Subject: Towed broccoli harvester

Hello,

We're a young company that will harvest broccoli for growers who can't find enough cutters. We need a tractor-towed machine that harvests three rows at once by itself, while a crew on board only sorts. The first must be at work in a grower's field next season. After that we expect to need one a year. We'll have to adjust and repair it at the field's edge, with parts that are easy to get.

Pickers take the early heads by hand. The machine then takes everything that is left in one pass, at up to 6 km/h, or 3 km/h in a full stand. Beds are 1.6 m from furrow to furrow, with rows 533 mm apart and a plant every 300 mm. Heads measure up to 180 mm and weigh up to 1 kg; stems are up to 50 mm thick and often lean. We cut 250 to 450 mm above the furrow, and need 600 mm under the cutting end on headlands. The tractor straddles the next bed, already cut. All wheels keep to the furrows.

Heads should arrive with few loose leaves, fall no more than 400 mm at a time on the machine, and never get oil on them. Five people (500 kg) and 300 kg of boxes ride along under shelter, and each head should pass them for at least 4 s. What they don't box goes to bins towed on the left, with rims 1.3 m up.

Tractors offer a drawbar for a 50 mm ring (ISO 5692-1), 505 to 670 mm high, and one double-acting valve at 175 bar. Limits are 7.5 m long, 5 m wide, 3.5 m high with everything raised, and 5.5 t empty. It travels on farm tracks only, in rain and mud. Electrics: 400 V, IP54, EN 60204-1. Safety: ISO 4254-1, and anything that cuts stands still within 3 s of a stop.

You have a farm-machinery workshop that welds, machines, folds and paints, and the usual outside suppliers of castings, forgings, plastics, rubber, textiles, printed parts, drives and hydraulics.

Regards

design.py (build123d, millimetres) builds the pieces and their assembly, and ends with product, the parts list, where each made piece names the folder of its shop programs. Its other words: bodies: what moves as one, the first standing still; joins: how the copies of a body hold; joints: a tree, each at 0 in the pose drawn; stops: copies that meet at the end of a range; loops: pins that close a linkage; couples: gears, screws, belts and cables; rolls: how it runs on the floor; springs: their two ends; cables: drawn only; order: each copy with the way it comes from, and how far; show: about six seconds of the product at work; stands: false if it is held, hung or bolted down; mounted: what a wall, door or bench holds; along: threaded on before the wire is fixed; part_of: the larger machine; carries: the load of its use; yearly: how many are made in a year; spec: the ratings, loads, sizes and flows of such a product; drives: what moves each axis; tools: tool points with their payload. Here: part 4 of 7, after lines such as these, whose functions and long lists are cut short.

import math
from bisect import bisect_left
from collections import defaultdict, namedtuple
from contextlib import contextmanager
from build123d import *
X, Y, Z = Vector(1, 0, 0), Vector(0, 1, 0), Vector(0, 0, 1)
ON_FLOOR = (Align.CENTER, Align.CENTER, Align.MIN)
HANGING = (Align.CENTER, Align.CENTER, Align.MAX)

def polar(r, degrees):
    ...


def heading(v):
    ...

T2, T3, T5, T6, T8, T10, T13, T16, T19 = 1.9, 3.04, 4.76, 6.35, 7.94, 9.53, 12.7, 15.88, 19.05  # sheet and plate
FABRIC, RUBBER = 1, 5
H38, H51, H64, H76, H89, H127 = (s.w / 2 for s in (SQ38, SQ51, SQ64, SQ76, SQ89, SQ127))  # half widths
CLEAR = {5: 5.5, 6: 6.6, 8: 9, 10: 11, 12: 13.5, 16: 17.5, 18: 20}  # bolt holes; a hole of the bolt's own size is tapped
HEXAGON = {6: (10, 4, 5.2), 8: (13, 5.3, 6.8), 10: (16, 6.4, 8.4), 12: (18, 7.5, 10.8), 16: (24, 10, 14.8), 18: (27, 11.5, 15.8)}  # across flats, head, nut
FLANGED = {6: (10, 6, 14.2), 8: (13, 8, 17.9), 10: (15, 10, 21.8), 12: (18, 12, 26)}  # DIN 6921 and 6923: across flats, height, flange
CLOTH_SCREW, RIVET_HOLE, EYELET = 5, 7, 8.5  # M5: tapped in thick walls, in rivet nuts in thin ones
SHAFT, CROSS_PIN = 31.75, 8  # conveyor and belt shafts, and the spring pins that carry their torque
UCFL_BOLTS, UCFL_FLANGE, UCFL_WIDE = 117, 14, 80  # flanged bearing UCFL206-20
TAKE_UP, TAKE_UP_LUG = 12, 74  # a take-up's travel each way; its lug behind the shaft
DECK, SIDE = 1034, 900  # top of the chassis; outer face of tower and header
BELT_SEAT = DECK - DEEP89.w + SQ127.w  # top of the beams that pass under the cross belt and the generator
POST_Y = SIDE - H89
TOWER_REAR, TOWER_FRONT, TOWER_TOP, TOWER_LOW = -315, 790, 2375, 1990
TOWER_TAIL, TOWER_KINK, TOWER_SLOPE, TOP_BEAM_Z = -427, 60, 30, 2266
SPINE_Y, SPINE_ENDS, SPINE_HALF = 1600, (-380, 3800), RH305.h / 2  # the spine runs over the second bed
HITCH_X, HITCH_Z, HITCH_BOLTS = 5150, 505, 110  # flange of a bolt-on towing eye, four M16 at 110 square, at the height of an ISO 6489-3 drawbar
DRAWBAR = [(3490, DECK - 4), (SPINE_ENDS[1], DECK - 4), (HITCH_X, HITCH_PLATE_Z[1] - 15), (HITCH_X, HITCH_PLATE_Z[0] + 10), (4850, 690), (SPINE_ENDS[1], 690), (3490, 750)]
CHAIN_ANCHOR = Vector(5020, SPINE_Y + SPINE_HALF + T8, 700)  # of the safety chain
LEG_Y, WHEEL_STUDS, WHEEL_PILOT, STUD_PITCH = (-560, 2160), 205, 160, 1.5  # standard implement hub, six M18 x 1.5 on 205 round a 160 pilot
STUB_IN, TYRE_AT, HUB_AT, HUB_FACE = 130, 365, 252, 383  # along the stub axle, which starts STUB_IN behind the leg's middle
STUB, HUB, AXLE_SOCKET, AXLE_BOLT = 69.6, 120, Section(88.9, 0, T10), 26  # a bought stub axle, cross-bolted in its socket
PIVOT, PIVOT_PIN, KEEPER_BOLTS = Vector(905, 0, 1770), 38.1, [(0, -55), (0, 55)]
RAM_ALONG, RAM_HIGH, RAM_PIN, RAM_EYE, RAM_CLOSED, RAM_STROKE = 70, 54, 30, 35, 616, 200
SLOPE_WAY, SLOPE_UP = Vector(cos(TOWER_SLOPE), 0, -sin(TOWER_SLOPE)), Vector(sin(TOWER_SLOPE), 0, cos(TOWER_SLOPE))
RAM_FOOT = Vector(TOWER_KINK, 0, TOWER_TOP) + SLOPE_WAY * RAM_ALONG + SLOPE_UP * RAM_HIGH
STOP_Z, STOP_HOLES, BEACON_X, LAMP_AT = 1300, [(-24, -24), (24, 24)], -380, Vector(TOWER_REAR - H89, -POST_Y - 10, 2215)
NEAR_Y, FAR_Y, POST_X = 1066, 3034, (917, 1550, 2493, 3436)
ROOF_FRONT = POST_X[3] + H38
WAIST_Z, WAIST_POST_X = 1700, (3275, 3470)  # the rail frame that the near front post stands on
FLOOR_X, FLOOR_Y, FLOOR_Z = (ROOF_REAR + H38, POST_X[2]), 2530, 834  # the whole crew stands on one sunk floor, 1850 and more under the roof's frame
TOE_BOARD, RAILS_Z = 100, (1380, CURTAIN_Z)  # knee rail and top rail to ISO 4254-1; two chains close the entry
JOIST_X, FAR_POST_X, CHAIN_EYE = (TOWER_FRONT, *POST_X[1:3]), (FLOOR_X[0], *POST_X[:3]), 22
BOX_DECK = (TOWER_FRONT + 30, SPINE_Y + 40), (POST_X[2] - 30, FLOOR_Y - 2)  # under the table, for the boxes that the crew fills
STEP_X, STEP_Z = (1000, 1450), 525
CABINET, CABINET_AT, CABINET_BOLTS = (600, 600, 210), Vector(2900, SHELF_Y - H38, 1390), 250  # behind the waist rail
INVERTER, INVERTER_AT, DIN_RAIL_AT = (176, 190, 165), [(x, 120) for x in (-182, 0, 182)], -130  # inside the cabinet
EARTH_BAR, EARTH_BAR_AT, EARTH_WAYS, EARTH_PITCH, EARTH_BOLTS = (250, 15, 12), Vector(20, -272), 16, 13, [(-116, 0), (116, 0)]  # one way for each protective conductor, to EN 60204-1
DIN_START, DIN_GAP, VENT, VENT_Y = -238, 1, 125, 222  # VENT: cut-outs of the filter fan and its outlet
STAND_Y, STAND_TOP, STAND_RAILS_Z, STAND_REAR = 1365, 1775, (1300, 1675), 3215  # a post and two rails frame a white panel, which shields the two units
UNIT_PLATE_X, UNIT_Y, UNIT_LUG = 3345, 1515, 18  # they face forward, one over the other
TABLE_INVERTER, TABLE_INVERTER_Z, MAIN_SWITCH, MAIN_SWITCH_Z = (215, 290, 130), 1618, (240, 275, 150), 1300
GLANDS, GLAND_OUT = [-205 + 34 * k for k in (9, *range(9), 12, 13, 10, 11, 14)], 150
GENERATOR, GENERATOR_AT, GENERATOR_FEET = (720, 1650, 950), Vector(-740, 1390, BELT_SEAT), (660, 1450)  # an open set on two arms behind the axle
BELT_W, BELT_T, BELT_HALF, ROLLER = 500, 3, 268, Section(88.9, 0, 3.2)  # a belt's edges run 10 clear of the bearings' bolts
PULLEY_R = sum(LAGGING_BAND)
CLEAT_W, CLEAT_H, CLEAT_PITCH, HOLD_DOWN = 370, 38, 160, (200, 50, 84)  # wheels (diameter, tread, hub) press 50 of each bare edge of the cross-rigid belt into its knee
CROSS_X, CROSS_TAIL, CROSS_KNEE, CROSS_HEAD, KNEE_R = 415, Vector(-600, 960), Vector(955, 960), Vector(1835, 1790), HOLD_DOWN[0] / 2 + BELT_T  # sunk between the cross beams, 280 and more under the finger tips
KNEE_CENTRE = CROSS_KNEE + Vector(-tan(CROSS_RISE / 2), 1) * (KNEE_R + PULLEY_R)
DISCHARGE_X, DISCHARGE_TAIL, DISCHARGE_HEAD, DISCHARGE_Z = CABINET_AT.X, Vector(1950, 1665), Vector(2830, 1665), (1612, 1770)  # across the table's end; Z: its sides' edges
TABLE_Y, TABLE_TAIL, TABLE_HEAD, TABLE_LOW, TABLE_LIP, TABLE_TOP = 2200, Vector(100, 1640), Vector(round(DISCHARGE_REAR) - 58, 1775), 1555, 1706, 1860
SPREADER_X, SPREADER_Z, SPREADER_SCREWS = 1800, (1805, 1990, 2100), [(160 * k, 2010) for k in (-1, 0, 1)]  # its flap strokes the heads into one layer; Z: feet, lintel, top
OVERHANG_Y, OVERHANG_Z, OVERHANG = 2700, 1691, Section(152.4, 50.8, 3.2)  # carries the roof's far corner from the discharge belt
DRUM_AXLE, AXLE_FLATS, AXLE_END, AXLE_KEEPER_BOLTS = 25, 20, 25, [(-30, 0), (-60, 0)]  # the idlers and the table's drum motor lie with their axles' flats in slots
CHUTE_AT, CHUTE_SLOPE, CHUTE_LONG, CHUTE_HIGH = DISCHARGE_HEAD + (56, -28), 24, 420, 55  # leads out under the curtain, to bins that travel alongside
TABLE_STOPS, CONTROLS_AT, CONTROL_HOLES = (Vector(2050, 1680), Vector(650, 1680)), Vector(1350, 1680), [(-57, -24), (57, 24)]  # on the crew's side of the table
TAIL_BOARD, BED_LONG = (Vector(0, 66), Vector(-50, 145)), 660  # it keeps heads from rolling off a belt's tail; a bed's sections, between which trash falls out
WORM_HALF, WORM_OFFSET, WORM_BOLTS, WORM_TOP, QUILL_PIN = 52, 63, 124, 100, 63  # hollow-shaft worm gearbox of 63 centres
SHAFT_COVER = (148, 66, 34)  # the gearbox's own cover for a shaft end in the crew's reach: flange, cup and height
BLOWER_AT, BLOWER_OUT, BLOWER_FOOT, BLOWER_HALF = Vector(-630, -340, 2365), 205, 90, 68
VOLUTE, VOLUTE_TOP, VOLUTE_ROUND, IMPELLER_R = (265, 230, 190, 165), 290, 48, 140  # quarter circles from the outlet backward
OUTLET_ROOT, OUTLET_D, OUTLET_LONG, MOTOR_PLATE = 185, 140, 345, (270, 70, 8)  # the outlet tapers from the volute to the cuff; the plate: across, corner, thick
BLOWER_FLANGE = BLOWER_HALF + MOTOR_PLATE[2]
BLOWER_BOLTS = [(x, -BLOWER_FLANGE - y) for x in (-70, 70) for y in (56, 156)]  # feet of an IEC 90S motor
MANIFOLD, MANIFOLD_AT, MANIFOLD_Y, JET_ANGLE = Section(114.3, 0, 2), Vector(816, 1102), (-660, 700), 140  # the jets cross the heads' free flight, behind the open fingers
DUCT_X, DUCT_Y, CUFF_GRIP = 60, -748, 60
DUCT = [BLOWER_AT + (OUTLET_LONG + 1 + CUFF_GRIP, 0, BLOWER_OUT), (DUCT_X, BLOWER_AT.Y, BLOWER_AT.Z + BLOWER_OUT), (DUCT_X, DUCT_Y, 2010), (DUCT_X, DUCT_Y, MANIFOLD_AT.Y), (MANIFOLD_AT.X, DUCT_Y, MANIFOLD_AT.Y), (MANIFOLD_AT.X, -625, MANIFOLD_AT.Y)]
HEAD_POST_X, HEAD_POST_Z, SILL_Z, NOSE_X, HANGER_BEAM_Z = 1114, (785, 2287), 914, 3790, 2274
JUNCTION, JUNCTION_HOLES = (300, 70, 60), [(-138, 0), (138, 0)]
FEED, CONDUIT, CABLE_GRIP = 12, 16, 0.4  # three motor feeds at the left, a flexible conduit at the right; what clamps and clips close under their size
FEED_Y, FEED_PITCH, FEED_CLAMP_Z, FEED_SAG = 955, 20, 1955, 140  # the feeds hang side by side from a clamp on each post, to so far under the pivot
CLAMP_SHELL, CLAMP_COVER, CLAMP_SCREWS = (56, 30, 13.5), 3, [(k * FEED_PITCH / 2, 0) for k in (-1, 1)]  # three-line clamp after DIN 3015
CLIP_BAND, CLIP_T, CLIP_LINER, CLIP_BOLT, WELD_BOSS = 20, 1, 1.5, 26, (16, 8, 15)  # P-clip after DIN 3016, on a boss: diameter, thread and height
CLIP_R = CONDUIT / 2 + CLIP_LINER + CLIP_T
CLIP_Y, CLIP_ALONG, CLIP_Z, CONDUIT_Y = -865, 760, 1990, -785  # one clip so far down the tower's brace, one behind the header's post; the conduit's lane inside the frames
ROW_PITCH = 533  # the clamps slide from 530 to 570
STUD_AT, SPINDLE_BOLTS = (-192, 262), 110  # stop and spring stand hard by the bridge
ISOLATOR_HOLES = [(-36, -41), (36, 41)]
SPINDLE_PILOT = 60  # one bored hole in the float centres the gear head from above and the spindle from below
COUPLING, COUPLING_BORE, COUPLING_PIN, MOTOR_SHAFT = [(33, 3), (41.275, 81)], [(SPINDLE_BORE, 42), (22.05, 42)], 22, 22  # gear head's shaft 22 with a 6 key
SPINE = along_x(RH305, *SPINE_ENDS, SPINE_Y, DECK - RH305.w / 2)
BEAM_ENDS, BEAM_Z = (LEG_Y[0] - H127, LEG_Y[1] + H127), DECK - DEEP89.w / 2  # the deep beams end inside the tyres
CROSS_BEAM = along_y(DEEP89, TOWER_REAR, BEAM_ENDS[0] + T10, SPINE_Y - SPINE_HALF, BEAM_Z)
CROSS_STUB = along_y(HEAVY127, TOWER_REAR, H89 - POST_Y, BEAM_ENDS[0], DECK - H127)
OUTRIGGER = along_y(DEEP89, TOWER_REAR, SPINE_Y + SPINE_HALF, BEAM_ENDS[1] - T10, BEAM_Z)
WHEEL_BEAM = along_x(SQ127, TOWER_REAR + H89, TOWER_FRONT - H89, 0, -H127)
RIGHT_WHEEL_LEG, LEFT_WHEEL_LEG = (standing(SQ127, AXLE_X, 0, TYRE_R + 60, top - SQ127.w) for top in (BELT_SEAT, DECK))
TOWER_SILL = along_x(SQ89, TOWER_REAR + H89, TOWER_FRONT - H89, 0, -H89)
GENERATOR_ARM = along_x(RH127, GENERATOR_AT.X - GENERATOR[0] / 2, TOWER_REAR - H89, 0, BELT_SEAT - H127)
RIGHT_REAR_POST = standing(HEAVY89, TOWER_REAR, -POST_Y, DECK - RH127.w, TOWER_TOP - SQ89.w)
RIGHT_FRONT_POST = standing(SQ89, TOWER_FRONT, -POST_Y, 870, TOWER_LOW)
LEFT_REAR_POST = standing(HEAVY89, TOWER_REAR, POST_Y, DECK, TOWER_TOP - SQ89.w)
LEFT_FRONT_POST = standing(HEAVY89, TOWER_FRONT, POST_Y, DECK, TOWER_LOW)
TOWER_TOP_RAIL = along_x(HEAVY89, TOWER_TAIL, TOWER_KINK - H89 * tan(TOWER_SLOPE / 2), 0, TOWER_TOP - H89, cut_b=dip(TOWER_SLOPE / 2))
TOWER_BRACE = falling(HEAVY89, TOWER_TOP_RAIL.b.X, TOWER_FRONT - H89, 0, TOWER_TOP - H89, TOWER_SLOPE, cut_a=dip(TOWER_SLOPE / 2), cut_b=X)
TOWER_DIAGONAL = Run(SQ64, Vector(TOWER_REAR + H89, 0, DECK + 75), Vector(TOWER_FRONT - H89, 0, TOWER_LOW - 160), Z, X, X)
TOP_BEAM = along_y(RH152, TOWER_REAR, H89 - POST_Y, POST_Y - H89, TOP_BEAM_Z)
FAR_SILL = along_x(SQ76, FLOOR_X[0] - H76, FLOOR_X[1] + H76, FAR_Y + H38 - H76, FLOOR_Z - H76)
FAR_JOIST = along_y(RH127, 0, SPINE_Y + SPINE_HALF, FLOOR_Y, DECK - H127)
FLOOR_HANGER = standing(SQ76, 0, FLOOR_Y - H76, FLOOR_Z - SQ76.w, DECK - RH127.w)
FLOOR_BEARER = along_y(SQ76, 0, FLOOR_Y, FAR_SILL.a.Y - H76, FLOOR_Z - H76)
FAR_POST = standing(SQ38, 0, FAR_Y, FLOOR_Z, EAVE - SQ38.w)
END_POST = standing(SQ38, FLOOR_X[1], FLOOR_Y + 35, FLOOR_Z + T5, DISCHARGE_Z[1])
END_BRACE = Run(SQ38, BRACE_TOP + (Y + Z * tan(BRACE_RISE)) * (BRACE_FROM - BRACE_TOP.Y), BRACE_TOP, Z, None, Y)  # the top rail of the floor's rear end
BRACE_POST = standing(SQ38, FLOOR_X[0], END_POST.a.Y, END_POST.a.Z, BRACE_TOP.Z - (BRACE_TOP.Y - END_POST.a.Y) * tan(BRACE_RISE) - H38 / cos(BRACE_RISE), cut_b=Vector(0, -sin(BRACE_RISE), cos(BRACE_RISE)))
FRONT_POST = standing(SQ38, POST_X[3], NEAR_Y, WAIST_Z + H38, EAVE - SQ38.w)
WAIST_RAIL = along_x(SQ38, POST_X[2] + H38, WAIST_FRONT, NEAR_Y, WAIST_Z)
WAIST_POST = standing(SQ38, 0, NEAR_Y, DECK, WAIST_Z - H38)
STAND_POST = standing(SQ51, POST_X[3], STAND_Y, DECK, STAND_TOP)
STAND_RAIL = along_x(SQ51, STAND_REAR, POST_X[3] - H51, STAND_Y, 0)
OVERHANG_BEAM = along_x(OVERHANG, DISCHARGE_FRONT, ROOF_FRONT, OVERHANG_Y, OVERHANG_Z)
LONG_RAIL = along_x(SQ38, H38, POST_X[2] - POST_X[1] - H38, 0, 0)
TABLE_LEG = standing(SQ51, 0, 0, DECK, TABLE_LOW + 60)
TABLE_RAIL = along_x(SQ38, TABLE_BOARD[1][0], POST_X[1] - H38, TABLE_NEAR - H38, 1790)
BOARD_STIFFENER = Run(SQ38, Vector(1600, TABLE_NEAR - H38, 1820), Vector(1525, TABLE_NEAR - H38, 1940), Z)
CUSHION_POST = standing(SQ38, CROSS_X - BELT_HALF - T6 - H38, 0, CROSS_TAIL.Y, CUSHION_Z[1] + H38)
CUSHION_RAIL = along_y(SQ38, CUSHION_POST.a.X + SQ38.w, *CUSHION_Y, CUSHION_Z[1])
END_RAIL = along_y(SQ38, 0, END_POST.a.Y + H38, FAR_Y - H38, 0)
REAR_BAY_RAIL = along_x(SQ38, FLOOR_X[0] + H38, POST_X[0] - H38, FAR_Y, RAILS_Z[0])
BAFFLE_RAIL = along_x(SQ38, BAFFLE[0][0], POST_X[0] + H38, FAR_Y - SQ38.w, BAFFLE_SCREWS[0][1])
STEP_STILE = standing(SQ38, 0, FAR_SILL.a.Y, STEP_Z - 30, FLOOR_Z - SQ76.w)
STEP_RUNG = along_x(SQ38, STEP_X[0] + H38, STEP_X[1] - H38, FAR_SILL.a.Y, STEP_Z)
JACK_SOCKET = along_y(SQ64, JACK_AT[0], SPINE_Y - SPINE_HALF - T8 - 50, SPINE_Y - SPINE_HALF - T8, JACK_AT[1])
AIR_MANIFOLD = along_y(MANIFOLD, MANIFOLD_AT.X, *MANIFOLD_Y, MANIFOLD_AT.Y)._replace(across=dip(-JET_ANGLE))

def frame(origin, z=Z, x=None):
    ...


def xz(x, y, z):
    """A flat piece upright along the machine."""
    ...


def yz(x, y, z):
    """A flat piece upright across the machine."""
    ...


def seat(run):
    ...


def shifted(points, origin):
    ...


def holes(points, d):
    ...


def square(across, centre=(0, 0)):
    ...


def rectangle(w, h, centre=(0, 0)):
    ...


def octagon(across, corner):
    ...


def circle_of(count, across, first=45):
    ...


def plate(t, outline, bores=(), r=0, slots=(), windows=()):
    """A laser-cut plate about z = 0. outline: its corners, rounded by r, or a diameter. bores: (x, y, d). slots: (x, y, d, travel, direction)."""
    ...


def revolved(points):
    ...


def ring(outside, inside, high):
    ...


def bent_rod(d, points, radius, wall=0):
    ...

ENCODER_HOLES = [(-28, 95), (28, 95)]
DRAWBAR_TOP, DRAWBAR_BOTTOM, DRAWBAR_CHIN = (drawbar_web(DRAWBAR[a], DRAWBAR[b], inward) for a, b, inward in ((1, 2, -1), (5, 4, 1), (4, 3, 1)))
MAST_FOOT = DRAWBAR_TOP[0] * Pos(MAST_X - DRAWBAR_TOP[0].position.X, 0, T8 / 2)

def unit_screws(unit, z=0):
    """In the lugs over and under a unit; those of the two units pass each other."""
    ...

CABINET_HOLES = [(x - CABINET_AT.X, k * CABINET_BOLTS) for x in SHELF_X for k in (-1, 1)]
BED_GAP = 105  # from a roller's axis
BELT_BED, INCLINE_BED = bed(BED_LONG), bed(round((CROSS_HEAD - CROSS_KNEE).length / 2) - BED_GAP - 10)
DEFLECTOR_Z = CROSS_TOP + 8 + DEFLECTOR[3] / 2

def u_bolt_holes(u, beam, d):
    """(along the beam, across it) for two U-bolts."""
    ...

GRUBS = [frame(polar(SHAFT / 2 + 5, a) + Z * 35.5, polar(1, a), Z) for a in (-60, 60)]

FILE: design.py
def make_hold_down_axle():
    """The wheel's spanner tube with the inner rings of its two bearings."""
    half = [(16.2 / 2, HOLD_DOWN[2] / 2), (14, HOLD_DOWN[2] / 2), (14, 24), (19, 24)]
    return revolved(half + [(r, -z) for r, z in half[::-1]])


def make_hold_down_wheel():
    r, tread, hub = (size / 2 for size in HOLD_DOWN)
    half = [(19.05, 24.05), (14.1, 24.05), (14.1, hub - 2), (32, hub - 2), (36, 7), (r - 18, 7), (r - 14, tread), (r - 2, tread), (r, tread - 2)]
    return revolved(half + [(a, -z) for a, z in half[::-1]])


def finned_motor(d, length, flange, box, fins):
    """An induction motor along z from its flange, terminal box to +y, without its cowl."""
    with BuildPart() as motor:
        Cylinder(flange / 2, 14, align=ON_FLOOR)
        with BuildSketch(Plane.XY.offset(14)):
            Circle(0.44 * d)
            with PolarLocations(0.44 * d, fins):
                Rectangle(0.12 * d, 0.03 * d)
        extrude(amount=length - 14)
        with Locations((0, 0, 14)):
            Cylinder(0.48 * d, 0.1 * d, align=ON_FLOOR)
        with Locations((0, 0.4 * d, length - box / 2 - 4)):
            Box(box, 0.1 * d + 36, box, align=(Align.CENTER, Align.MIN, Align.CENTER))
            with Locations((0, 0.1 * d + 36, 0)):
                Box(box + 4, 8, box + 4)
            with Locations(frame((-box / 2, 0.1 * d + 18, 0), -X)):
                Cylinder(11, 16, align=ON_FLOOR)  # cable gland
    return motor.part


def cowl(d, high, crown):
    with BuildPart() as hood:
        Cylinder(d / 2, high, align=ON_FLOOR)
        fillet(hood.edges().group_by(Axis.Z)[-1], crown)
        with BuildSketch(Plane.XY.offset(high)):
            for k in (0.9, 0.6, 0.3):
                Circle((d / 2 - crown) * k)
                Circle((d / 2 - crown) * (k - 0.14), mode=Mode.SUBTRACT)
        extrude(amount=-2, mode=Mode.SUBTRACT)  # air grille
    return hood.part


def motor(d, length, flange, box, fins, hood, crown):
    with BuildPart() as whole:
        add(finned_motor(d, length - hood, flange, box, fins))
        with Locations((0, 0, length - hood)):
            add(cowl(d, hood, crown))
    return whole.part


def make_spindle_motor(size):
    with BuildPart() as whole:
        add(motor(size.d, size.length, size.flange, size.box, 20, size.hood, 7))
        with Locations((0, -0.46 * size.d, size.length - size.hood - 40)):
            Box(60, 0.08 * size.d + 2, 45)  # rating plate
    return whole.part


def make_gear_head(size):
    bore, pilot = MOTOR_SHAFT / 2 + 0.05, SPINDLE_PILOT / 2 - 0.02
    with BuildPart() as head:
        add(revolved([(0, -4), (pilot, -4), (pilot, 0), (66, 0), (66, 12), (58, 12), (58, size.head), (0, size.head)]))
        with BuildSketch(Plane.XY.offset(12)):
            RectangleRounded(120, 120, 14)
        extrude(amount=size.head - 18)
        add(revolved([(0, -4), (bore, -4), (bore, 30), (45, 30), (45, 62), (0, 62)]), mode=Mode.SUBTRACT)
        with Locations(*circle_of(4, SPINDLE_BOLTS)):
            Cylinder(8 / 2, 18, align=ON_FLOOR, mode=Mode.SUBTRACT)
    return head.part


def make_gear_head_shaft():
    """With its planet carrier and its 6 mm key."""
    with BuildPart() as shaft:
        add(revolved([(0, -50), (MOTOR_SHAFT / 2 - 1, -50), (MOTOR_SHAFT / 2, -49), (MOTOR_SHAFT / 2, 30.05), (44.9, 30.05), (44.9, 61.9), (0, 61.9)]))
        with Locations((0, MOTOR_SHAFT / 2, -32)):
            Box(6, 5, 28)
    return shaft.part


def make_worm_motor():
    """Its gland and its lifting eye look to +x."""
    with BuildPart() as whole:
        add(finned_motor(178, 194, 140, 98, 24))
        with Locations((0, 0, 194)):
            Cone(178 / 2, 78, 22, align=ON_FLOOR)  # the cowl's shoulder
            add(cowl(150, 86, 48))
        mirror(about=Plane.YZ, mode=Mode.REPLACE)
        with Locations(frame((75, 0, 135), X)):
            Cylinder(11, 20, align=ON_FLOOR)
        with Locations(frame((107, 0, 135), Y, X)):
            Torus(14, 4)
    return whole.part


def make_worm_gearbox():
    """Output along z; the motor stands on +y."""
    with BuildPart() as box:
        with BuildSketch():
            with Locations((-15, 0)):
                RectangleRounded(186, 156, 14)
        extrude(amount=WORM_HALF, both=True)
        with Locations(frame((-WORM_OFFSET, 78, 0), Y)):
            Cylinder(40, 12, align=ON_FLOOR)
            with Locations((0, 0, 12)):
                Cylinder(70, WORM_TOP - 90, align=ON_FLOOR)
        Cylinder(23.05, 2 * WORM_HALF, mode=Mode.SUBTRACT)
        Cylinder(50, 26.1, mode=Mode.SUBTRACT)
        with Locations(*(p + (0, 0, k * WORM_HALF) for p in square(WORM_BOLTS) for k in (-1, 1))):
            Cylinder(8 / 2, 36, mode=Mode.SUBTRACT)
    return box.part


def make_worm_quill():
    """The hollow output shaft with its worm wheel."""
    with BuildPart() as quill:
        bore = SHAFT / 2 + 0.02
        add(revolved([(bore, 1 - WORM_HALF), (23, 1 - WORM_HALF), (23, -13), (49.9, -13), (49.9, 13), (23, 13), (23, QUILL_PIN + 11), (bore, QUILL_PIN + 11)]))
        with Locations(frame((0, 0, QUILL_PIN), X)):
            Cylinder(CROSS_PIN / 2, 60, mode=Mode.SUBTRACT)
    return quill.part


def make_shaft_cover():
    flange, cup, high = SHAFT_COVER
    with BuildPart() as cover:
        with BuildSketch():
            RectangleRounded(flange, flange, (flange - WORM_BOLTS) / 2)
            with Locations(*square(WORM_BOLTS)):
                Circle(CLEAR[8] / 2, mode=Mode.SUBTRACT)
        extrude(amount=T2)
        Cylinder(cup / 2, high, align=ON_FLOOR)
        fillet(cover.edges().sort_by(Axis.Z)[-1], T2)
        Cylinder(cup / 2 - T2, high - T2, align=ON_FLOOR, mode=Mode.SUBTRACT)
    return cover.part


def enclosure(w, h, deep, screws, well=5.5):
    """A moulded box with a lid's seam; its screws pass down wells to a 6 mm floor."""
    with BuildPart() as box:
        with BuildSketch():
            RectangleRounded(w, h, 6)
        extrude(amount=deep)
        chamfer(box.edges().group_by(Axis.Z)[-1], 2)
        with BuildSketch(Plane.XY.offset(0.65 * deep)):
            Rectangle(w + 2, h + 2)
            RectangleRounded(w - 2, h - 2, 5, mode=Mode.SUBTRACT)
        extrude(amount=1.5, mode=Mode.SUBTRACT)
        with Locations(*screws):
            Cylinder(CLEAR[5] / 2, 20, mode=Mode.SUBTRACT)
            with Locations((0, 0, 6)):
                Cylinder(well, deep, align=ON_FLOOR, mode=Mode.SUBTRACT)
    return box.part


ISOLATOR_DEEP, STOP_DEEP = 82, 53


def make_isolator():
    return enclosure(92, 102, ISOLATOR_DEEP, ISOLATOR_HOLES)

def make_isolator_knob():
    with BuildPart() as knob:
        Cone(31, 28, 7, align=ON_FLOOR)
        with BuildSketch():
            SlotOverall(58, 12, rotation=50)
        extrude(amount=24)
    return knob.part


def make_junction_box():
    with BuildPart() as box:
        add(enclosure(*JUNCTION, JUNCTION_HOLES))
        with BuildSketch(Plane.XY.offset(JUNCTION[2])):
            with GridLocations(32, 1, 8, 1):
                RegularPolygon(9, 6)
        extrude(amount=4)  # a row of screw plugs
    return box.part


def make_control_station():
    return enclosure(134, 68, STOP_DEEP, CONTROL_HOLES)


def make_push_button():
    return revolved([(0, 0), (14.5, 0), (14.5, 10), (12, 10), (12, 8), (0, 8)])


def make_tail_lamp():
    with BuildPart() as lamp:
        with BuildSketch():
            RectangleRounded(110, 60, 8)
        extrude(amount=42)
        fillet(lamp.edges().group_by(Axis.Z)[-1], 5)
        Cylinder(8 / 2, 10, align=HANGING)
    return lamp.part


def make_stop_station():
    return enclosure(68, 68, STOP_DEEP, STOP_HOLES)


def make_stop_button():
    with BuildPart() as button:
        Cylinder(14, 22, align=ON_FLOOR)
        with Locations((0, 0, 22)):
            Cylinder(27, 20, align=ON_FLOOR)
        fillet(button.edges().group_by(Axis.Z)[-1], 14)
    return button.part


def make_beacon_base():
    return revolved([(0, -10), (4, -10), (4, 0), (58, 0), (58, 22), (54, 34), (0, 34)])


def make_beacon_lens():
    with BuildPart() as lens:
        Cone(54, 50, 135, align=ON_FLOOR)
        fillet(lens.edges().group_by(Axis.Z)[-1], 18)
        with Locations(*((0, 0, z) for z in (30, 55, 80))):
            Cylinder(54.5, 5, align=ON_FLOOR)  # prism ribs
        Cylinder(47, 112, align=ON_FLOOR, mode=Mode.SUBTRACT)
    return lens.part


def blower_body(inset):
    """The volute, its long outlet and the duct's spigot, solid, inset from the casing's outside."""
    with BuildPart() as body:
        with BuildSketch():
            with BuildLine():
                rim = [Vector(0, VOLUTE_TOP - inset)]
                for n, r in enumerate(VOLUTE, 1):
                    rim.append(CenterArc(rim[-1] - polar(r - inset, 90 * n), r - inset, 90 * n, 90) @ 1)
                Line(rim[-1], rim[0])
            make_face()
        extrude(amount=BLOWER_HALF - inset, both=True)
        fillet(body.edges().filter_by(GeomType.CIRCLE), VOLUTE_ROUND - inset)
        with BuildSketch(Plane.YZ.offset(-12)):
            with Locations((VOLUTE_TOP - 1 - OUTLET_ROOT / 2, 0)):
                RectangleRounded(OUTLET_ROOT - 2 * inset, 2 * (BLOWER_HALF - inset) - 1, VOLUTE_ROUND - inset)
        with BuildSketch(Plane.YZ.offset(OUTLET_LONG - inset)):
            with Locations((BLOWER_OUT, 0)):
                RectangleRounded(OUTLET_D - 2 * inset, OUTLET_D - 2 * inset - 6, OUTLET_D / 2 - inset - 5)
        loft()
        with Locations(frame((OUTLET_LONG - 10, BLOWER_OUT, 0), X)):
            Cylinder(MANIFOLD.w / 2 - inset, 70, align=ON_FLOOR)
    return body.part


def make_blower_casing():
    """Its inlet, with a finger guard, is on the far side."""
    with BuildPart() as casing:
        add(blower_body(0))
        add(blower_body(3), mode=Mode.SUBTRACT)
        with Locations((0, 0, BLOWER_HALF)):
            Cylinder(12.1, 8, mode=Mode.SUBTRACT)
        with BuildSketch(Plane.XY.offset(-BLOWER_HALF)):
            with GridLocations(14, 1, 9, 1):
                Rectangle(10, 200)
            Circle(70, mode=Mode.INTERSECT)
        extrude(amount=4, mode=Mode.SUBTRACT)
    return casing.part


def make_blower_plate():
    wide, corner, t = MOTOR_PLATE
    with BuildPart() as cover:
        with BuildSketch():
            Polygon(*octagon(wide, corner), align=None)
            Circle(12.1, mode=Mode.SUBTRACT)
        extrude(amount=t)
        with BuildSketch(Plane.XY.offset(t)):
            with PolarLocations(wide / 2 - 10, 8, 22.5):
                RegularPolygon(HEXAGON[8][0] / 2, 6, major_radius=False)
        extrude(amount=HEXAGON[8][1])  # bolt heads
    return cover.part


def make_blower_motor():
    with BuildPart() as whole:
        add(motor(164, 245, 140, 80, 24, 70, 14))
        with Locations((0, 6 - BLOWER_FOOT, 106)):
            Box(172, 12, 130)  # feet
        with Locations(*(frame((x, 6 - BLOWER_FOOT, -y - BLOWER_FLANGE), Y) for x, y in BLOWER_BOLTS)):
            Cylinder(5, 12, mode=Mode.SUBTRACT)
        Cylinder(12.05, 150, align=ON_FLOOR, mode=Mode.SUBTRACT)
        with Locations((0, 0, 80)):
            Cylinder(40, 100.1, mode=Mode.SUBTRACT)
    return whole.part


def make_blower_impeller():
    """With the motor's shaft and rotor."""
    rotor = [(r, BLOWER_FLANGE + z) for r, z in ((12, 30), (39.9, 30), (39.9, 130), (12, 130), (12, 146), (0, 146))]
    with BuildPart() as wheel:
        add(revolved([(0, 0), (30, 0), (30, 33), (IMPELLER_R, 33), (IMPELLER_R, 36), (12, 36), *rotor]))
        with PolarLocations(IMPELLER_R - 42, 10):
            with Locations(Location((0, 0, 0), 25)):
                Box(84, 2.5, 68)
    return wheel.part


def make_air_duct():
    route = shifted(DUCT, DUCT[0])
    with BuildPart() as duct:
        add(bent_rod(MANIFOLD.w + 8, route, 80, wall=4))
        with Locations(*(frame(route[1], end - route[1]) * Pos(0, 0, 110) for end in (route[0], route[2]))):
            add(ring(MANIFOLD.w + 13, MANIFOLD.w + 4, 8))  # the elbow's seams
    return duct.part


def make_duct_sleeve():
    """The hose's cuff. It is stretched over the blower's spigot."""
    grip, bore, r = MANIFOLD.w / 2 - 0.3, MANIFOLD.w / 2 + 4, OUTLET_D / 2 + 8
    return revolved([(grip, 0), (r - 4, 0), (r, 4), (r, 80), (bore + 4, 115), (bore, 115), (bore, CUFF_GRIP), (grip, CUFF_GRIP)])


def make_hose_clip():
    with BuildPart() as clip:
        add(ring(MANIFOLD.w + 10, MANIFOLD.w + 8, 12))
        with Locations((MANIFOLD.w / 2 + 4.5, 0, 6)):
            Box(11, 24, 12, align=(Align.MIN, Align.CENTER, Align.CENTER))
    return clip.part


def make_cable_clamp_shell():
    with BuildPart() as shell:
        Box(*CLAMP_SHELL, align=ON_FLOOR)
        with GridLocations(FEED_PITCH, 1, 3, 1):
            Cylinder((FEED - CABLE_GRIP) / 2, CLAMP_SHELL[1], rotation=(90, 0, 0), mode=Mode.SUBTRACT)
        with Locations(*CLAMP_SCREWS):
            Cylinder(CLEAR[6] / 2, CLAMP_SHELL[2], align=ON_FLOOR, mode=Mode.SUBTRACT)
    return shell.part


def make_cable_clamp_cover():
    return plate(CLAMP_COVER, rectangle(*CLAMP_SHELL[:2]), holes(CLAMP_SCREWS, CLEAR[6]), r=2)


def make_conduit_clip():
    """The conduit lies along y; both ends of the band lie under the bolt."""
    with BuildPart() as clip:
        with BuildSketch(Plane.XZ):
            Circle(CLIP_R)
            with Locations((0, -CLIP_R)):
                Rectangle(CLIP_BOLT + CLIP_BAND / 2, 2 * CLIP_T, align=Align.MIN)
            Circle(CLIP_R - CLIP_T, mode=Mode.SUBTRACT)
        extrude(amount=CLIP_BAND / 2, both=True)
        with Locations((CLIP_BOLT, 0)):
            Cylinder(CLEAR[8] / 2, CLIP_R, align=HANGING, mode=Mode.SUBTRACT)
    return clip.part


def make_conduit_clip_liner():
    return ring(CONDUIT + 2 * CLIP_LINER, CONDUIT - CABLE_GRIP, CLIP_BAND)


GENERATOR_TANK, CRANK_Z, GENERATOR_PANEL = (600, 150), 400, Vector(220, -560, 680)  # the tank's width and height; where the cable leaves the panel


def make_generator():
    """Alternator, engine and radiator in line along y, on a skid that is the fuel tank."""
    (w, length, high), (tank_w, tank_h) = GENERATOR, GENERATOR_TANK
    with BuildPart() as genset:
        Box(w, length, 8, align=ON_FLOOR)
        with Locations(*rectangle(*GENERATOR_FEET)):
            Cylinder(CLEAR[12] / 2, 20, mode=Mode.SUBTRACT)
        Box(tank_w, length, tank_h, align=ON_FLOOR)
        with Locations(*(p + Z * tank_h for p in rectangle(220, 900, (0, -50)))):
            Cylinder(40, 160, align=ON_FLOOR)  # rubber mounts
        with Locations(frame((0, 40 - length / 2, CRANK_Z), Y)):
            add(revolved([(0, 0), (150, 0), (185, 40), (185, 540), (215, 560), (215, 700), (0, 700)]))  # alternator and flywheel housing
        with Locations((0, GENERATOR_PANEL.Y, GENERATOR_PANEL.Z)):
            Box(2 * GENERATOR_PANEL.X, 300, 260)  # the panel with its breakers
        with BuildSketch(Plane.XZ.offset(90)):  # sump, block and head
            half = [(70, 190), (170, 300), (170, 520), (125, 580), (125, 730), (80, 790)]
            Polygon(*half, *((-x, z) for x, z in half[::-1]), align=None)
        extrude(amount=-620)
        with Locations(frame((0, 520, 600), Y)):
            Cone(90, 250, 190, align=ON_FLOOR)  # the fan's cowl
        with Locations((0, length / 2 - 70, tank_h)):
            Box(tank_w - 20, 120, high - tank_h, align=ON_FLOOR)  # radiator
        with Locations(frame((-190, 220, 720), Y), frame((190, 220, 720), Y)):
            Cylinder(85, 460)  # silencer and air cleaner
        with Locations(frame((-190, 380, 720), -X)):
            Cylinder(25, 165, align=ON_FLOOR)  # the exhaust points backward
    return genset.part


COVER_HOLES, BOARD_Z = square(CABINET[0] - 24), 2 + FLANGED[8][1] + T5
VENTS = [frame((k * CABINET[0] / 2, k * VENT_Y, CABINET[2] / 2), X * k, Z) for k in (-1, 1)]  # in low behind, out high in front


def make_cabinet():
    """Its back lies on z = 0."""
    w, h, deep = CABINET
    with BuildPart() as body:
        Box(w, h, deep, align=ON_FLOOR)
        with Locations((0, 0, 2)):
            Box(w - 4, h - 4, deep - 8, align=ON_FLOOR, mode=Mode.SUBTRACT)
            with BuildSketch(Plane.XY.offset(deep)):
                Polygon(*octagon(w - 24, 28), align=None)
        extrude(amount=-10, mode=Mode.SUBTRACT)
        with Locations(*CABINET_HOLES):
            Cylinder(CLEAR[10] / 2, 10, mode=Mode.SUBTRACT)
        with Locations(*VENTS):
            Box(VENT, VENT, 10, mode=Mode.SUBTRACT)
        with Locations(*(p + (0, 0, deep) for p in COVER_HOLES)):
            Cylinder(6 / 2, 14, mode=Mode.SUBTRACT)
        with Locations(*(frame((x, -h / 2, GLAND_OUT), -Y) for x in GLANDS)):
            Cylinder(16, 22, align=ON_FLOOR)  # cable glands
            Cylinder(11, 50, mode=Mode.SUBTRACT)
    return body.part


def make_cabinet_cover():
    return plate(T2, rectangle(*CABINET[:2]), holes(COVER_HOLES, CLEAR[6]), r=3)


def wall_unit(unit):
    """A sealed case with a lid's seam and four lugs; its back lies on z = 0."""
    w, h, deep = unit
    with BuildPart() as case:
        with BuildSketch():
            RectangleRounded(w, h, 10)
        extrude(amount=deep)
        chamfer(case.edges().group_by(Axis.Z)[-1], 4)
        with BuildSketch(Plane.XY.offset(deep - 30)):
            Rectangle(w + 2, h + 2)
            RectangleRounded(w - 3, h - 3, 9, mode=Mode.SUBTRACT)
        extrude(amount=2, mode=Mode.SUBTRACT)
        with BuildSketch():
            with Locations(*unit_screws(unit)):
                Rectangle(UNIT_LUG, UNIT_LUG + 1)
                Circle(CLEAR[5] / 2, mode=Mode.SUBTRACT)
        extrude(amount=4)
    return case.part


def make_table_inverter():
    return wall_unit(TABLE_INVERTER)


def make_inverter_keypad():
    with BuildPart() as keypad:
        with BuildSketch():
            RectangleRounded(TABLE_INVERTER[0] - 16, 190, 6)
        extrude(amount=5)
        with Locations((15, 15, 5)):
            Box(110, 60, 4, mode=Mode.SUBTRACT)  # display
        with Locations((15, -50, 5)):
            with GridLocations(30, 1, 4, 1):
                Cylinder(9, 4)
    return keypad.part


def make_main_switch():
    with BuildPart() as switch:
        add(wall_unit(MAIN_SWITCH))
        with Locations((0, MAIN_SWITCH[1] / 2 - 8, MAIN_SWITCH[2])):
            Box(MAIN_SWITCH[0] - 16, 4, 36)  # rain lip
    return switch.part


CAB_PLUG_AT, CAB_PLUG_LONG = Vector(-90, 115, MAIN_SWITCH[2]), 95


def make_cab_plug():
    """An angled plug in its socket; its cable leaves toward -y."""
    with BuildPart() as plug:
        with Locations((0, -24, 0)):
            Cylinder(22, 24, align=ON_FLOOR)
        with Locations(frame((0, 0, 28), -Y)):
            add(revolved([(0, 0), (18, 0), (24, 6), (24, 65), (12, 80), (12, CAB_PLUG_LONG), (0, CAB_PLUG_LONG)]))
    return plug.part


def louvred_filter(deep):
    """Snaps into the cabinet's wall, whose outside is z = 0."""
    with BuildPart() as vent:
        Box(VENT + 23, VENT + 23, 8, align=ON_FLOOR)
        Box(VENT - 0.2, VENT - 0.2, deep, align=HANGING)
        with BuildSketch(Plane.XZ):
            Polygon((-VENT / 2 - 0.5, -2.1), (0.2 - VENT / 2, -7), (VENT / 2 - 0.2, -7), (VENT / 2 + 0.5, -2.1), align=None)
        extrude(amount=20, both=True)
        Box(VENT - 4, VENT - 4, deep, align=HANGING, mode=Mode.SUBTRACT)
        with GridLocations(1, 12, 1, 9):
            Box(VENT - 15, 5, 20, mode=Mode.SUBTRACT)
    return vent.part


FAN_DEEP = 60


def make_filter_fan():
    return louvred_filter(FAN_DEEP)


def make_exit_filter():
    return louvred_filter(16)


def make_inverter():
    with BuildPart() as drive:
        Box(INVERTER[0], INVERTER[1] + 36, 4, align=ON_FLOOR)
        Box(*INVERTER, align=ON_FLOOR)
        with Locations((0, 40, INVERTER[2])):
            Box(70, 60, 8)  # keypad
        with Locations((0, 104), (0, -104)):
            Cylinder(CLEAR[5] / 2, 10, mode=Mode.SUBTRACT)
    return drive.part


def make_din_rail():
    """TS 35 x 7.5, EN 60715."""
    with BuildPart() as rail:
        with BuildSketch(Plane.YZ):
            half = [(13.5, 0), (13.5, 6.5), (17.5, 6.5), (17.5, 7.5), (12.5, 7.5), (12.5, 1)]
            Polygon(*half, *((-a, b) for a, b in half[::-1]), align=None)
        extrude(amount=265, both=True)
        with Locations((250, 0), (-250, 0)):
            Cylinder(CLEAR[5] / 2, 4, mode=Mode.SUBTRACT)
    return rail.part


def make_din_module(w, h, deep):
    with BuildPart() as module:
        with BuildSketch(Plane.YZ):
            half = [(17.55, 7.5), (17.55, 6.45), (16.9, 6.45), (18, 3), (h / 2, 3), (h / 2, 0.65 * deep), (22.5, 0.65 * deep), (22.5, deep)]
            Polygon(*half, *((-a, b) for a, b in half[::-1]), align=None)
        extrude(amount=w / 2, both=True)
    return module.part


def make_earth_bar():
    """Each way has its own clamping screw, locked by a spring washer."""
    with BuildPart() as terminals:
        Box(*EARTH_BAR, align=ON_FLOOR)
        with GridLocations(EARTH_PITCH, 1, EARTH_WAYS, 1):
            with Locations(frame((0, 0, EARTH_BAR[2] / 2), Y)):
                Cylinder(6.5 / 2, EARTH_BAR[1], mode=Mode.SUBTRACT)
            with Locations((0, 0, EARTH_BAR[2])):
                Cylinder(4.25, 5, align=ON_FLOOR)
        with Locations(*EARTH_BOLTS):
            Cylinder(CLEAR[6] / 2, EARTH_BAR[2], align=ON_FLOOR, mode=Mode.SUBTRACT)
    return terminals.part


def make_encoder_ring():
    return ring(140, HUB, 12)


def make_encoder_head():
    with BuildPart() as head:
        with Locations((0, 95)):
            Box(72, 24, 5, align=ON_FLOOR)
        with Locations((0, 89)):
            Box(34, 36, HUB_AT + 14 - STUB_IN - H127 - T13, align=ON_FLOOR)
        with Locations(*ENCODER_HOLES):
            Cylinder(CLEAR[6] / 2, 12, mode=Mode.SUBTRACT)
    return head.part


# ================================================================ putting it together
AT, BODIES, JOINS, ORDER = defaultdict(list), defaultdict(list), [], []
JOINTS, LOOPS, COUPLES, SPRINGS, DRIVES, STOPS, TOOLS = ([] for _ in range(7))
HERE, LEADS, TERMINALS = Location(), {}, {}


class Bench:
    """Where the next copies go: their frame, their body, their list of steps, and the last move of their way out."""

    base, body, steps, onward = HERE, "chassis", ORDER, None


@contextmanager
def reached_by(move):
    """For places between other pieces: one more move, in the machine's frame, leads from there into the open."""
    Bench.onward = list(move)
    yield
    Bench.onward = None


@contextmanager
def within(place=HERE, body=None):
    before = Bench.base, Bench.body
    Bench.base, Bench.body = Bench.base * place, body or Bench.body
    yield
    Bench.base, Bench.body = before


@contextmanager
def aside(name, way, travel=60):
    """What is put inside is built as a group first, and then comes from way."""
    before, Bench.steps = Bench.steps, []
    yield
    before.append({"group": name, "steps": Bench.steps})
    Bench.steps = before
    step(["@" + name], way, travel)


def point(*p):
    return [round(c, 4) for c in (Bench.base * Pos(*p)).position]


def direction(way):
    return [round(c, 6) for c in (Bench.base * Pos(way.normalized())).position - Bench.base.position]


def face(z, k):
    """A frame at z on side k, looking outward."""
    return Pos(0, 0, k * z) * Rot(90 - 90 * k, 0, 0)


def copy(name, place=HERE, body=None, **joins):
    AT[name].append(Bench.base * place)
    this = f"{name}-{len(AT[name])}"
    BODIES[body or Bench.body].append(this)
    JOINS.extend([this, other, kind] for kind, others in joins.items() for other in ([others] if isinstance(others, str) else others))
    return this


def step(copies, way=None, travel=60):
    """way: where they come from, a list of moves from their place outward, or how they are formed in place."""
    if Bench.onward:
        how = {"path": [[round(c * travel, 3) for c in direction(way)], Bench.onward]}
    elif isinstance(way, list):
        how = {"path": [[round(c * move.length, 3) for c in direction(move)] for move in way]}
    else:
        how = {"in_place": way} if isinstance(way, str) else {"from": direction(way), "travel": travel} if way else {}
    Bench.steps.append({"put": copies, **how})
    return copies


def put(name, place=HERE, way=None, travel=60, body=None, **joins):
    return step([copy(name, place, body, **joins)], way, travel)[0]


def fit(name, points, z, k=1, travel=30, **joins):
    """Like parts at points (x, y) of the face at z, from side k."""
    return step([copy(name, Pos(*tuple(p)[:2], z) * face(0, k), **joins) for p in points], Z * k, travel)


def screws(kind, d, length, points, z, k=1, well=0):
    """Those that have no teeth or lock nut go in with thread-locker."""
    return fit(f"{kind} M{d}x{length}", points, z, k, length + well + 2)


def nuts(d, points, z, k=1, travel=28, kind="Flange nut", **joins):
    return fit(f"{kind} M{d}", points, z, k, travel, **joins)


def cross_pin(d, length, z, through, further=2):
    return put(f"Spring pin {d}x{length}", frame((0, 0, z), X), X, length + further, press=through)


def clevis_pin(d, grip):
    """Through a fork that lies about z = 0."""
    pin = put(f"Clevis pin {d}", Pos(0, 0, grip / 2), Z, grip + 12)
    put(f"Circlip {d}", face(grip / 2 + 0.05, -1), -Z, 12, snap=pin)


def joint(name, kind="hinge", on=None, at=(0, 0, 0), axis=Z, **more):
    """A joint that moves the body of the same name."""
    JOINTS.append({"name": name, "type": kind, "on": on or Bench.body, "moves": name, "at": point(*at), "axis": direction(axis), **more})
    return name


def swing(pivot, foot, head, length):
    """How far an arm turns away from a link's foot when that link, which ends at its head, gets so long."""
    foot, head = foot - pivot, head - pivot
    return math.degrees(math.acos((foot.length**2 + head.length**2 - length**2) / (2 * foot.length * head.length))) - foot.get_angle(head)


def outward(degrees):
    return math.copysign(math.ceil(10 * abs(degrees)) / 10, degrees)


def drive(name, by, kw, rpm, efficiency, **more):
    torque = 9550 * kw * efficiency / rpm
    DRIVES.append({"joint": name, "by": by, "rated": round(torque, 1), "peak": round(2 * torque, 1), "speed": 6 * rpm, **more})


def lead(name, at, way):
    """Where a cable meets its gland, and the way that it leaves."""
    LEADS[name] = Bench.body, Vector(*point(*at)), Vector(*direction(way))


def flange_bearing(place, t, shaft_body, nuts_way=Z):
    """On a plate of thickness t whose face is the place's z = 0. Gives the frame of its insert."""
    ears = [(k * UCFL_BOLTS / 2, 0) for k in (-1, 1)]
    with within(place * Rot(0, 0, 90)):
        turn = Rot(0, 0, 90 - 90 * math.copysign(1, direction(X)[2]))  # grub screws up
        step([copy("Bearing housing"), copy("Bearing insert", turn, shaft_body)], [Z * 5, (turn * Pos(X)).position * 160])
        screws("Bolt", 12, 35 if t == T6 else 40, ears, -t, -1)
        step([copy("Flange nut M12", Pos(*ear, UCFL_FLANGE)) for ear in ears], nuts_way, 20)
        return Bench.base * turn


def lock_inserts(inserts, *further):
    for place in (Bench.base.inverse() * insert * grub for insert in inserts for grub in GRUBS):
        put("Set screw M6x5", place, [Plane(place).z_dir * 10, *further])


def take_up_lug(place, side, way=X):
    with within(place):
        return put("Take-up lug", frame((TAKE_UP_LUG, 0, 12), X, Y), way, weld=side)


def take_up_screw(place, length=70):
    with within(place * frame((0, 0, 12), X, Y)):
        nuts(12, [(0, 0)], TAKE_UP_LUG + T13 / 2, kind="Thin nut")
        screws("Bolt", 12, length, [(0, 0)], UCFL_WIDE / 2 + length)


# At 3 km/h three rows cut 8 heads a second, and as many at 6 km/h where half were picked by hand before. The cross belt's cleats take 13 at 1.03 m/s.
WORM_RATINGS = {"Worm": (1.5, 95, 0.82), "Cross": (1.1, 189, 0.87)}  # kW, rpm, efficiency


def worm_gearmotor(k, t, shaft_body, turn=0, travel=20):
    """About the origin, bolted to a plate of thickness t on its side -k."""
    kind = "Cross" if shaft_body == "cross belt head" else "Worm"
    case, quill = copy(f"{kind} gearbox"), copy(f"{kind} quill", Rot(0, 0, turn) * face(0, k), shaft_body)
    step([case, quill, copy(f"{kind} motor", frame((-WORM_OFFSET, WORM_TOP, 0), Y, X))], Z * k, travel)
    for hole in square(WORM_BOLTS):
        screws("Flange bolt", 8, 20 if t == T6 else 25, [hole], -k * (WORM_HALF + t), -k)
    drive(shaft_body, [case, quill], *WORM_RATINGS[kind])
    lead(shaft_body, (65 - WORM_OFFSET, WORM_TOP + 141, -107), X)


def isolator(name, leads):
    """On a bracket that lies about z = 0. leads: the sides on which its feed and its motor's cable leave."""
    step([copy("Isolator", Pos(0, 0, T5 / 2)), copy("Isolator knob", Pos(0, 0, T5 / 2 + ISOLATOR_DEEP))], Z, 20)
    for hole in ISOLATOR_HOLES:
        screws("Cap screw", 5, 12, [hole], T5 / 2 + 6, well=ISOLATOR_DEEP - 6)
    for end, at in zip(("feed", "switch"), leads):
        lead(f"{name} {end}", (*at, 45), Y if at[1] else X * at[0])


ON_TOP, ON_SIDES = ((-14, 51), (14, 51)), ((46, 0), (-46, 0))


def stop_station(name, place):
    with within(place):
        step([copy("Stop station"), copy("Stop button", Pos(0, 0, STOP_DEEP))], Z, 20)
        screws("Cap screw", 5, 12, STOP_HOLES, 6, well=STOP_DEEP)
        lead(name, (0, -34, 20), -Y)


def rivet_nuts(points, tubes, z, k):
    step([copy(f"Rivet nut M{CLOTH_SCREW}", Pos(*tuple(p)[:2], z) * face(0, k), crimp=tube) for p, tube in zip(points, tubes)], Z * k, 14)


def cloth(name, place, points, k=1, t=FABRIC, tubes=(), **joins):
    """tubes: the thin-walled ones that its last screws go into."""
    with within(place):
        if tubes:
            rivet_nuts(points[-len(tubes) :], tubes, -k * t / 2, k)
        sheet = put(name, HERE, Z * k, 20, **joins)
        screws("Washer screw", CLOTH_SCREW, 12 if t == FABRIC else 16, points, k * t / 2, k)
    return sheet


def u_bolts(d, name, beam_h, beam_w, u, t):
    """Round a beam that lies along x behind z = 0, through a plate of thickness t on it."""
    step([copy(name, Pos(k * u, 0) * Rot(0, 0, 90)) for k in (-1, 1)], -Z, beam_h + 40)
    nuts(d, u_bolt_holes(u, beam_w, d), t)


# ---------------------------------------------------------------- the chassis, MIG welded
LAST = {}  # the copies that later work is welded to
FRONT_BAY = Pos(TOWER_FRONT - TOWER_REAR, 0)
CABLE_BRACKETS = {body: frame((x - k * H89, FEED_Y, FEED_CLAMP_Z), X * k, Y) for body, x, k in (("chassis", TOWER_FRONT, -1), ("header", HEAD_POST_X, 1))}  # the faces that carry the clamps
CONDUIT_CLIPS = {  # on the conduit's axis
    body: frame(at + Y * CLIP_Y, up, toward_bolt) * Pos(0, 0, WELD_BOSS[2] + CLIP_R)
    for body, at, up, toward_bolt in (("chassis", Vector(TOWER_KINK, 0, TOWER_TOP) + SLOPE_WAY * CLIP_ALONG, SLOPE_UP, -SLOPE_WAY), ("header", Vector(HEAD_POST_X - H89, 0, CLIP_Z), -X, Z))
}


def weld_cable_seat(k, post, under_clip):
    """At the left a bracket for the feeds' clamp, at the right a boss for the conduit's clip."""
    if k > 0:
        with within(CABLE_BRACKETS[Bench.body]):
            put("Cable bracket", Pos(0, 0, -T6 / 2), -Z, weld=post)
    else:
        with within(CONDUIT_CLIPS[Bench.body]):
            put("Weld boss", Pos(CLIP_BOLT, 0, -CLIP_R - WELD_BOSS[2]), Z, weld=under_clip)


def weld_chassis():
    spine = put("Spine", seat(SPINE))
    beams = [put("Cross beam", at * seat(CROSS_BEAM), -Y, weld=spine) for at in (HERE, FRONT_BAY)]
    caps = [put("Cross beam cap", at * xz(TOWER_REAR, BEAM_ENDS[0] + T10 / 2, BEAM_Z), -Y, weld=beam) for at, beam in zip((HERE, FRONT_BAY), beams)]
    stubs = [put("Cross stub", at * seat(CROSS_STUB), -Y, weld=cap) for at, cap in zip((HERE, FRONT_BAY), caps)]
    outriggers = [put("Outrigger", seat(OUTRIGGER), Y, weld=spine), put("Far joist", Pos(TOWER_FRONT, 0) * seat(FAR_JOIST), Y, weld=spine)]
    put("Cross beam cap", xz(TOWER_REAR, BEAM_ENDS[1] - T10 / 2, BEAM_Z), Y, weld=outriggers[0])
    wheel_beams = []
    for side, y, top, between, place in zip(("Right", "Left"), LEG_Y, (BELT_SEAT, DECK), (beams, outriggers), AXLES):
        wheel_beams.append(put("Wheel beam", Pos(0, y, top) * seat(WHEEL_BEAM), Z, 320, weld=between))
        leg = put(f"{side} wheel leg", Pos(0, y) * seat(LEFT_WHEEL_LEG), -Z, weld=wheel_beams[-1])
        with within(place):
            cheeks = [put("Axle cheek", Pos(0, 0, STUB_IN + k * (H127 + T13 / 2)), Z * k, weld=leg) for k in (-1, 1)]
            put("Axle socket", HERE, Z, 220, weld=cheeks)
    rear = [put("Right rear post", seat(RIGHT_REAR_POST), -Y, weld=stubs[0]), put("Left rear post", seat(LEFT_REAR_POST), Z, weld=beams[0])]
    front = [put("Right front post", seat(RIGHT_FRONT_POST), -Y, weld=stubs[1]), put("Left front post", seat(LEFT_FRONT_POST), Z, weld=beams[1])]
    sills = [put("Tower sill", Pos(0, k * POST_Y, top) * seat(TOWER_SILL), way, 140, weld=ends) for k, top, way, ends in ((-1, DECK, -Y, (rear[0], front[0])), (1, BELT_SEAT, -Z, beams))]
    weld_cross_belt_frame((wheel_beams[0], sills[1], spine))
    rails = []
    for k, rear_post, front_post in zip((-1, 1), rear, front):
        with within(Pos(0, k * POST_Y)):
            rails.append(put("Tower top rail", seat(TOWER_TOP_RAIL), Z, weld=rear_post))
            brace = put("Tower brace", seat(TOWER_BRACE), Y * k, 100, weld=(rails[-1], front_post))
            put("Tower diagonal", seat(TOWER_DIAGONAL), Y * k, 100, weld=(rear_post, front_post))
            put("Post cap", yz(TOWER_TAIL - T3 / 2, 0, TOWER_TOP - H89), -X, weld=rails[-1])
            put("Post cap", Pos(TOWER_FRONT, 0, TOWER_LOW + T3 / 2), Z, weld=front_post)
            for j in (-1, 1):
                put("Pivot plate", xz(PIVOT.X, j * (H89 + T13 / 2), PIVOT.Z), Y * j, weld=front_post)
                put("Ram lug", frame(RAM_FOOT + Y * j * RAM_FORK, -Y, SLOPE_WAY), SLOPE_UP, weld=brace)
        weld_cable_seat(k, front_post, brace)
    top_beam = put("Top beam", seat(TOP_BEAM), Z, 200, weld=rear + rails)
    shelf = put("Blower shelf", Pos(BLOWER_AT - Z * (BLOWER_FOOT + T6 / 2)), -X, weld=top_beam)
    put("Blower gusset", xz(TOWER_REAR - H89, BLOWER_AT.Y + (BLOWER_BOLTS[0][1] + BLOWER_BOLTS[1][1]) / 2, BLOWER_AT.Z - BLOWER_FOOT - T6), -X, weld=(top_beam, shelf))
    saddles = [put("Manifold saddle", xz(MANIFOLD_AT.X, y, MANIFOLD_AT.Y), Z, weld=beams[1]) for y in (-380, 420)]
    manifold = put("Air manifold", seat(AIR_MANIFOLD), Z, weld=saddles)
    put("Manifold cap", xz(MANIFOLD_AT.X, MANIFOLD_Y[1] + T2 / 2, MANIFOLD_AT.Y), Y, 20, weld=manifold)
    for k, beam in ((-1, beams[0]), (1, outriggers[0])):
        put("Generator arm", Pos(0, GENERATOR_AT.Y + k * GENERATOR_FEET[1] / 2) * seat(GENERATOR_ARM), -X, weld=beam)
    LAST.update(spine=spine, beam=beams[1], outrigger=outriggers[1], manifold=manifold)

def weld_drawbar():
    side = lambda k, **joins: put("Drawbar side", xz(DRAWBAR[1][0], SPINE_Y + k * (SPINE_HALF + T8 / 2), DRAWBAR[1][1]), Y * k, **joins)
    sides = [side(k, weld=LAST["spine"]) for k in (-1, 1)]
    top = put("Drawbar top", DRAWBAR_TOP[0], Z, weld=sides)
    put("Drawbar bottom", DRAWBAR_BOTTOM[0], -Z, weld=sides)
    chin = put("Drawbar chin", DRAWBAR_CHIN[0], X, 320, weld=sides)
    put("Hitch plate", yz(HITCH_X + T19 / 2, SPINE_Y, HITCH_Z), X, weld=(*sides, top, chin))
    put("Ram lug", Pos(CHAIN_ANCHOR + Y * RAM_HIGH), Y, weld=sides[1])
    put("Jack socket", seat(JACK_SOCKET), -Y, weld=sides[0])
    put("Hose mast", MAST_FOOT, Z, weld=top)


CROSS_BELT, TABLE, DISCHARGE = yz(CROSS_X, 0, 0), xz(0, TABLE_Y, 0), yz(DISCHARGE_X, 0, 0)
IDLER_TAKE_UP = Pos((DRUM_AXLE - UCFL_WIDE) / 2, 0)  # from a tail idler: its screws bear on the axle


def weld_bed(name, count, length, a, b, sides):
    """So many sections, evenly spread between two rollers."""
    room = (b - a).length - 2 * BED_GAP - length
    for n in range(count):
        put(name, Location((a + b) / 2, heading(b - a)) * frame((room * (n / (count - 1) - 0.5) if count > 1 else 0, PULLEY_R - T3 / 2), Y, Z), Y, 200, weld=sides)


def weld_take_up_lugs(tail, sides):
    for k, side in zip((-1, 1), sides):
        take_up_lug(Pos(tail) * IDLER_TAKE_UP * face(BELT_HALF + T6, k), side, [Z * 25])


def weld_tail_board(tail, sides):
    low, high = TAIL_BOARD
    put("Tail board", Location(tail + (low + high) / 2, heading(high - low)) * Rot(90, 0, 0), Y, 120, weld=sides)


def weld_cross_belt_frame(under):
    with within(CROSS_BELT):
        sides = [put("Cross belt side", Pos(CROSS_TAIL + Z * k * (BELT_HALF + T6 / 2)), Y, weld=under) for k in (-1, 1)]
        weld_bed("Belt bed", 2, BED_LONG, CROSS_TAIL, CROSS_KNEE, sides)
        weld_bed("Incline bed", 2, INCLINE_BED[3], CROSS_KNEE, CROSS_HEAD, sides)
        weld_take_up_lugs(CROSS_TAIL, sides)
        for k, side in zip((-1, 1), sides):
            put("Deflector", Pos(KNEE_CENTRE.X - 276, DEFLECTOR_Z) * face(-BELT_HALF, -k), Z * -k, weld=side)
        weld_tail_board(CROSS_TAIL + (-32, CLEAT_H - 6), sides)
    posts = [put("Cushion post", Pos(0, y) * seat(CUSHION_POST), -X, weld=sides[0]) for y in (-ROW_PITCH / 2, ROW_PITCH / 2)]  # between the rows, where no head flies
    LAST.update(cushion_rail=put("Cushion rail", seat(CUSHION_RAIL), X, weld=posts))


def weld_table_frame():
    legs = [[put("Table leg", Pos(x, TABLE_Y - k * (BELT_HALF + T6 + H51)) * seat(TABLE_LEG), Z, weld=under) for x, under in ((TOWER_FRONT, LAST["outrigger"]), (POST_X[2], LAST["joist"]))] for k in (-1, 1)]
    with within(TABLE):
        sides = [put(name, Pos(TABLE_TAIL + Z * k * (BELT_HALF + T6 / 2)), Z * -k, 20, weld=pair) for name, k, pair in zip(("Table far side", "Table near side"), (-1, 1), legs)]
        weld_bed("Belt bed", 3, BED_LONG, TABLE_TAIL, TABLE_HEAD, sides)
        weld_take_up_lugs(TABLE_TAIL, sides)
    put("Table rail", seat(TABLE_RAIL), -Y, weld=sides[1])
    put("Board stiffener", seat(BOARD_STIFFENER), -Y, weld=sides[1])
    put("Spreader", yz(SPREADER_X, TABLE_Y, SPREADER_Z[1]), Z, 200, weld=sides)
    return sides


def weld_discharge_frame(table_sides, posts, corner_post):
    with within(DISCHARGE):
        rear = put("Discharge rear side", Pos(DISCHARGE_TAIL - Z * (BELT_HALF + T6 / 2)), -Y, 250, weld=(posts[0], *table_sides))
        sides = rear, put("Discharge front side", Pos(DISCHARGE_TAIL + Z * (BELT_HALF + T6 / 2)), Z, weld=posts[1])
        weld_bed("Belt bed", 1, BED_LONG, DISCHARGE_TAIL, DISCHARGE_HEAD, sides)
        weld_tail_board(DISCHARGE_TAIL, sides)
        weld_take_up_lugs(DISCHARGE_TAIL, sides)
        put("Chute", Location(CHUTE_AT, -CHUTE_SLOPE) * frame((CHUTE_LONG / 2, 0), Y, Z), polar(1, -CHUTE_SLOPE), 160, weld=sides)
    beam = put("Overhang beam", seat(OVERHANG_BEAM), X, weld=sides[1])
    put("Overhang end", yz(ROOF_FRONT + T6 / 2, OVERHANG_Y, OVERHANG_Z), X, weld=(beam, corner_post))


def weld_waist_frame(sill, post):
    """Gives the canopy's near front post, which stands on it."""
    legs = [put("Waist post", Pos(x, 0) * seat(WAIST_POST), Z, weld=sill) for x in WAIST_POST_X]
    return put("Front post", seat(FRONT_POST), Z, weld=put("Waist rail", seat(WAIST_RAIL), -Y, weld=(post, *legs)))


def weld_unit_stand(joist):
    post = put("Stand post", seat(STAND_POST), Z, weld=joist)
    rails = [put("Stand rail", Pos(0, 0, z) * seat(STAND_RAIL), -X, weld=post) for z in STAND_RAILS_Z]
    put("Stand panel", xz((STAND_REAR + STAND_RAIL.b.X) / 2, STAND_Y, sum(STAND_RAILS_Z) / 2), -Y, weld=(post, *rails))
    put("Unit plate", yz(UNIT_PLATE_X, UNIT_Y, DECK), Y, 160, weld=(LAST["spine"], *rails))


def weld_platform():
    """The crew's floor hangs on three joists. Gives the posts along its outer edge."""
    joists = [LAST["outrigger"]] + [put("Far joist", Pos(x, 0) * seat(FAR_JOIST), Y, weld=LAST["spine"]) for x in JOIST_X[1:]]
    hangers = [put("Floor hanger", Pos(x, 0) * seat(FLOOR_HANGER), -Z, weld=joist) for x, joist in zip(JOIST_X, joists)]
    bearers = [put("Floor bearer", Pos(x, 0) * seat(FLOOR_BEARER), Y, weld=hanger) for x, hanger in zip(JOIST_X, hangers)]
    sill = put("Far sill", seat(FAR_SILL), Y, weld=bearers)
    put("Box deck", Pos(*BOX_DECK[0], DECK + T5 / 2), Z, weld=(LAST["spine"], *joists))  # stitch welds
    floor = put("Far floor", frame((sum(FLOOR_X) / 2, FAR_Y - 28, FLOOR_Z), Z, -Y), Z, 220, weld=(sill, *bearers, *joists))
    put("Step rung", seat(STEP_RUNG), Y, weld=[put("Step stile", Pos(x, 0) * seat(STEP_STILE), -Z, weld=sill) for x in STEP_X])
    posts = [put("Far post", Pos(x, 0) * seat(FAR_POST), Z, weld=sill) for x in FAR_POST_X]
    put("Rear bay rail", seat(REAR_BAY_RAIL), Y, weld=posts[:2])
    put("Long rail", Pos(POST_X[1], FAR_Y, RAILS_Z[0]) * seat(LONG_RAIL), Y, weld=posts[2:])
    board_z = FLOOR_Z + T5 + TOE_BOARD / 2
    for name, n in (("Short toe board", 0), ("Long toe board", 2)):
        put(name, xz(sum(FAR_POST_X[n : n + 2]) / 2, FAR_Y - H38 - T3 / 2, board_z), -Y, weld=posts[n : n + 2])
    for k, x, outer, (name, run) in zip((-1, 1), FLOOR_X, posts[::3], (("Brace post", BRACE_POST), ("End post", END_POST))):
        ends = outer, put(name, seat(run), Z, weld=floor)
        put("Short toe board", yz(x + k * (H38 + T3 / 2), (END_POST.a.Y + FAR_Y) / 2, board_z), X * k, weld=ends)
        rail = put("End rail", Pos(x, 0, RAILS_Z[0]) * seat(END_RAIL), X, weld=ends)  # in front, the discharge belt is the top rail
        if k < 0:
            put("End brace", seat(END_BRACE), -X, weld=ends)
            put("End sheet", yz(x + H38 + T2 / 2, run.a.Y, RAILS_Z[0]), X, weld=(ends[1], rail))
    for k, x, post in zip((1, -1), POST_X, posts[1:]):
        for z in RAILS_Z:
            put("Chain eye", frame((x + k * (H38 + CHAIN_EYE), FAR_Y, z), Y * k, Z), X * k, weld=post)
    LAST.update(joist=joists[2], baffle_rail=put("Baffle rail", seat(BAFFLE_RAIL), -X, 700, weld=posts[:2]))
    return posts
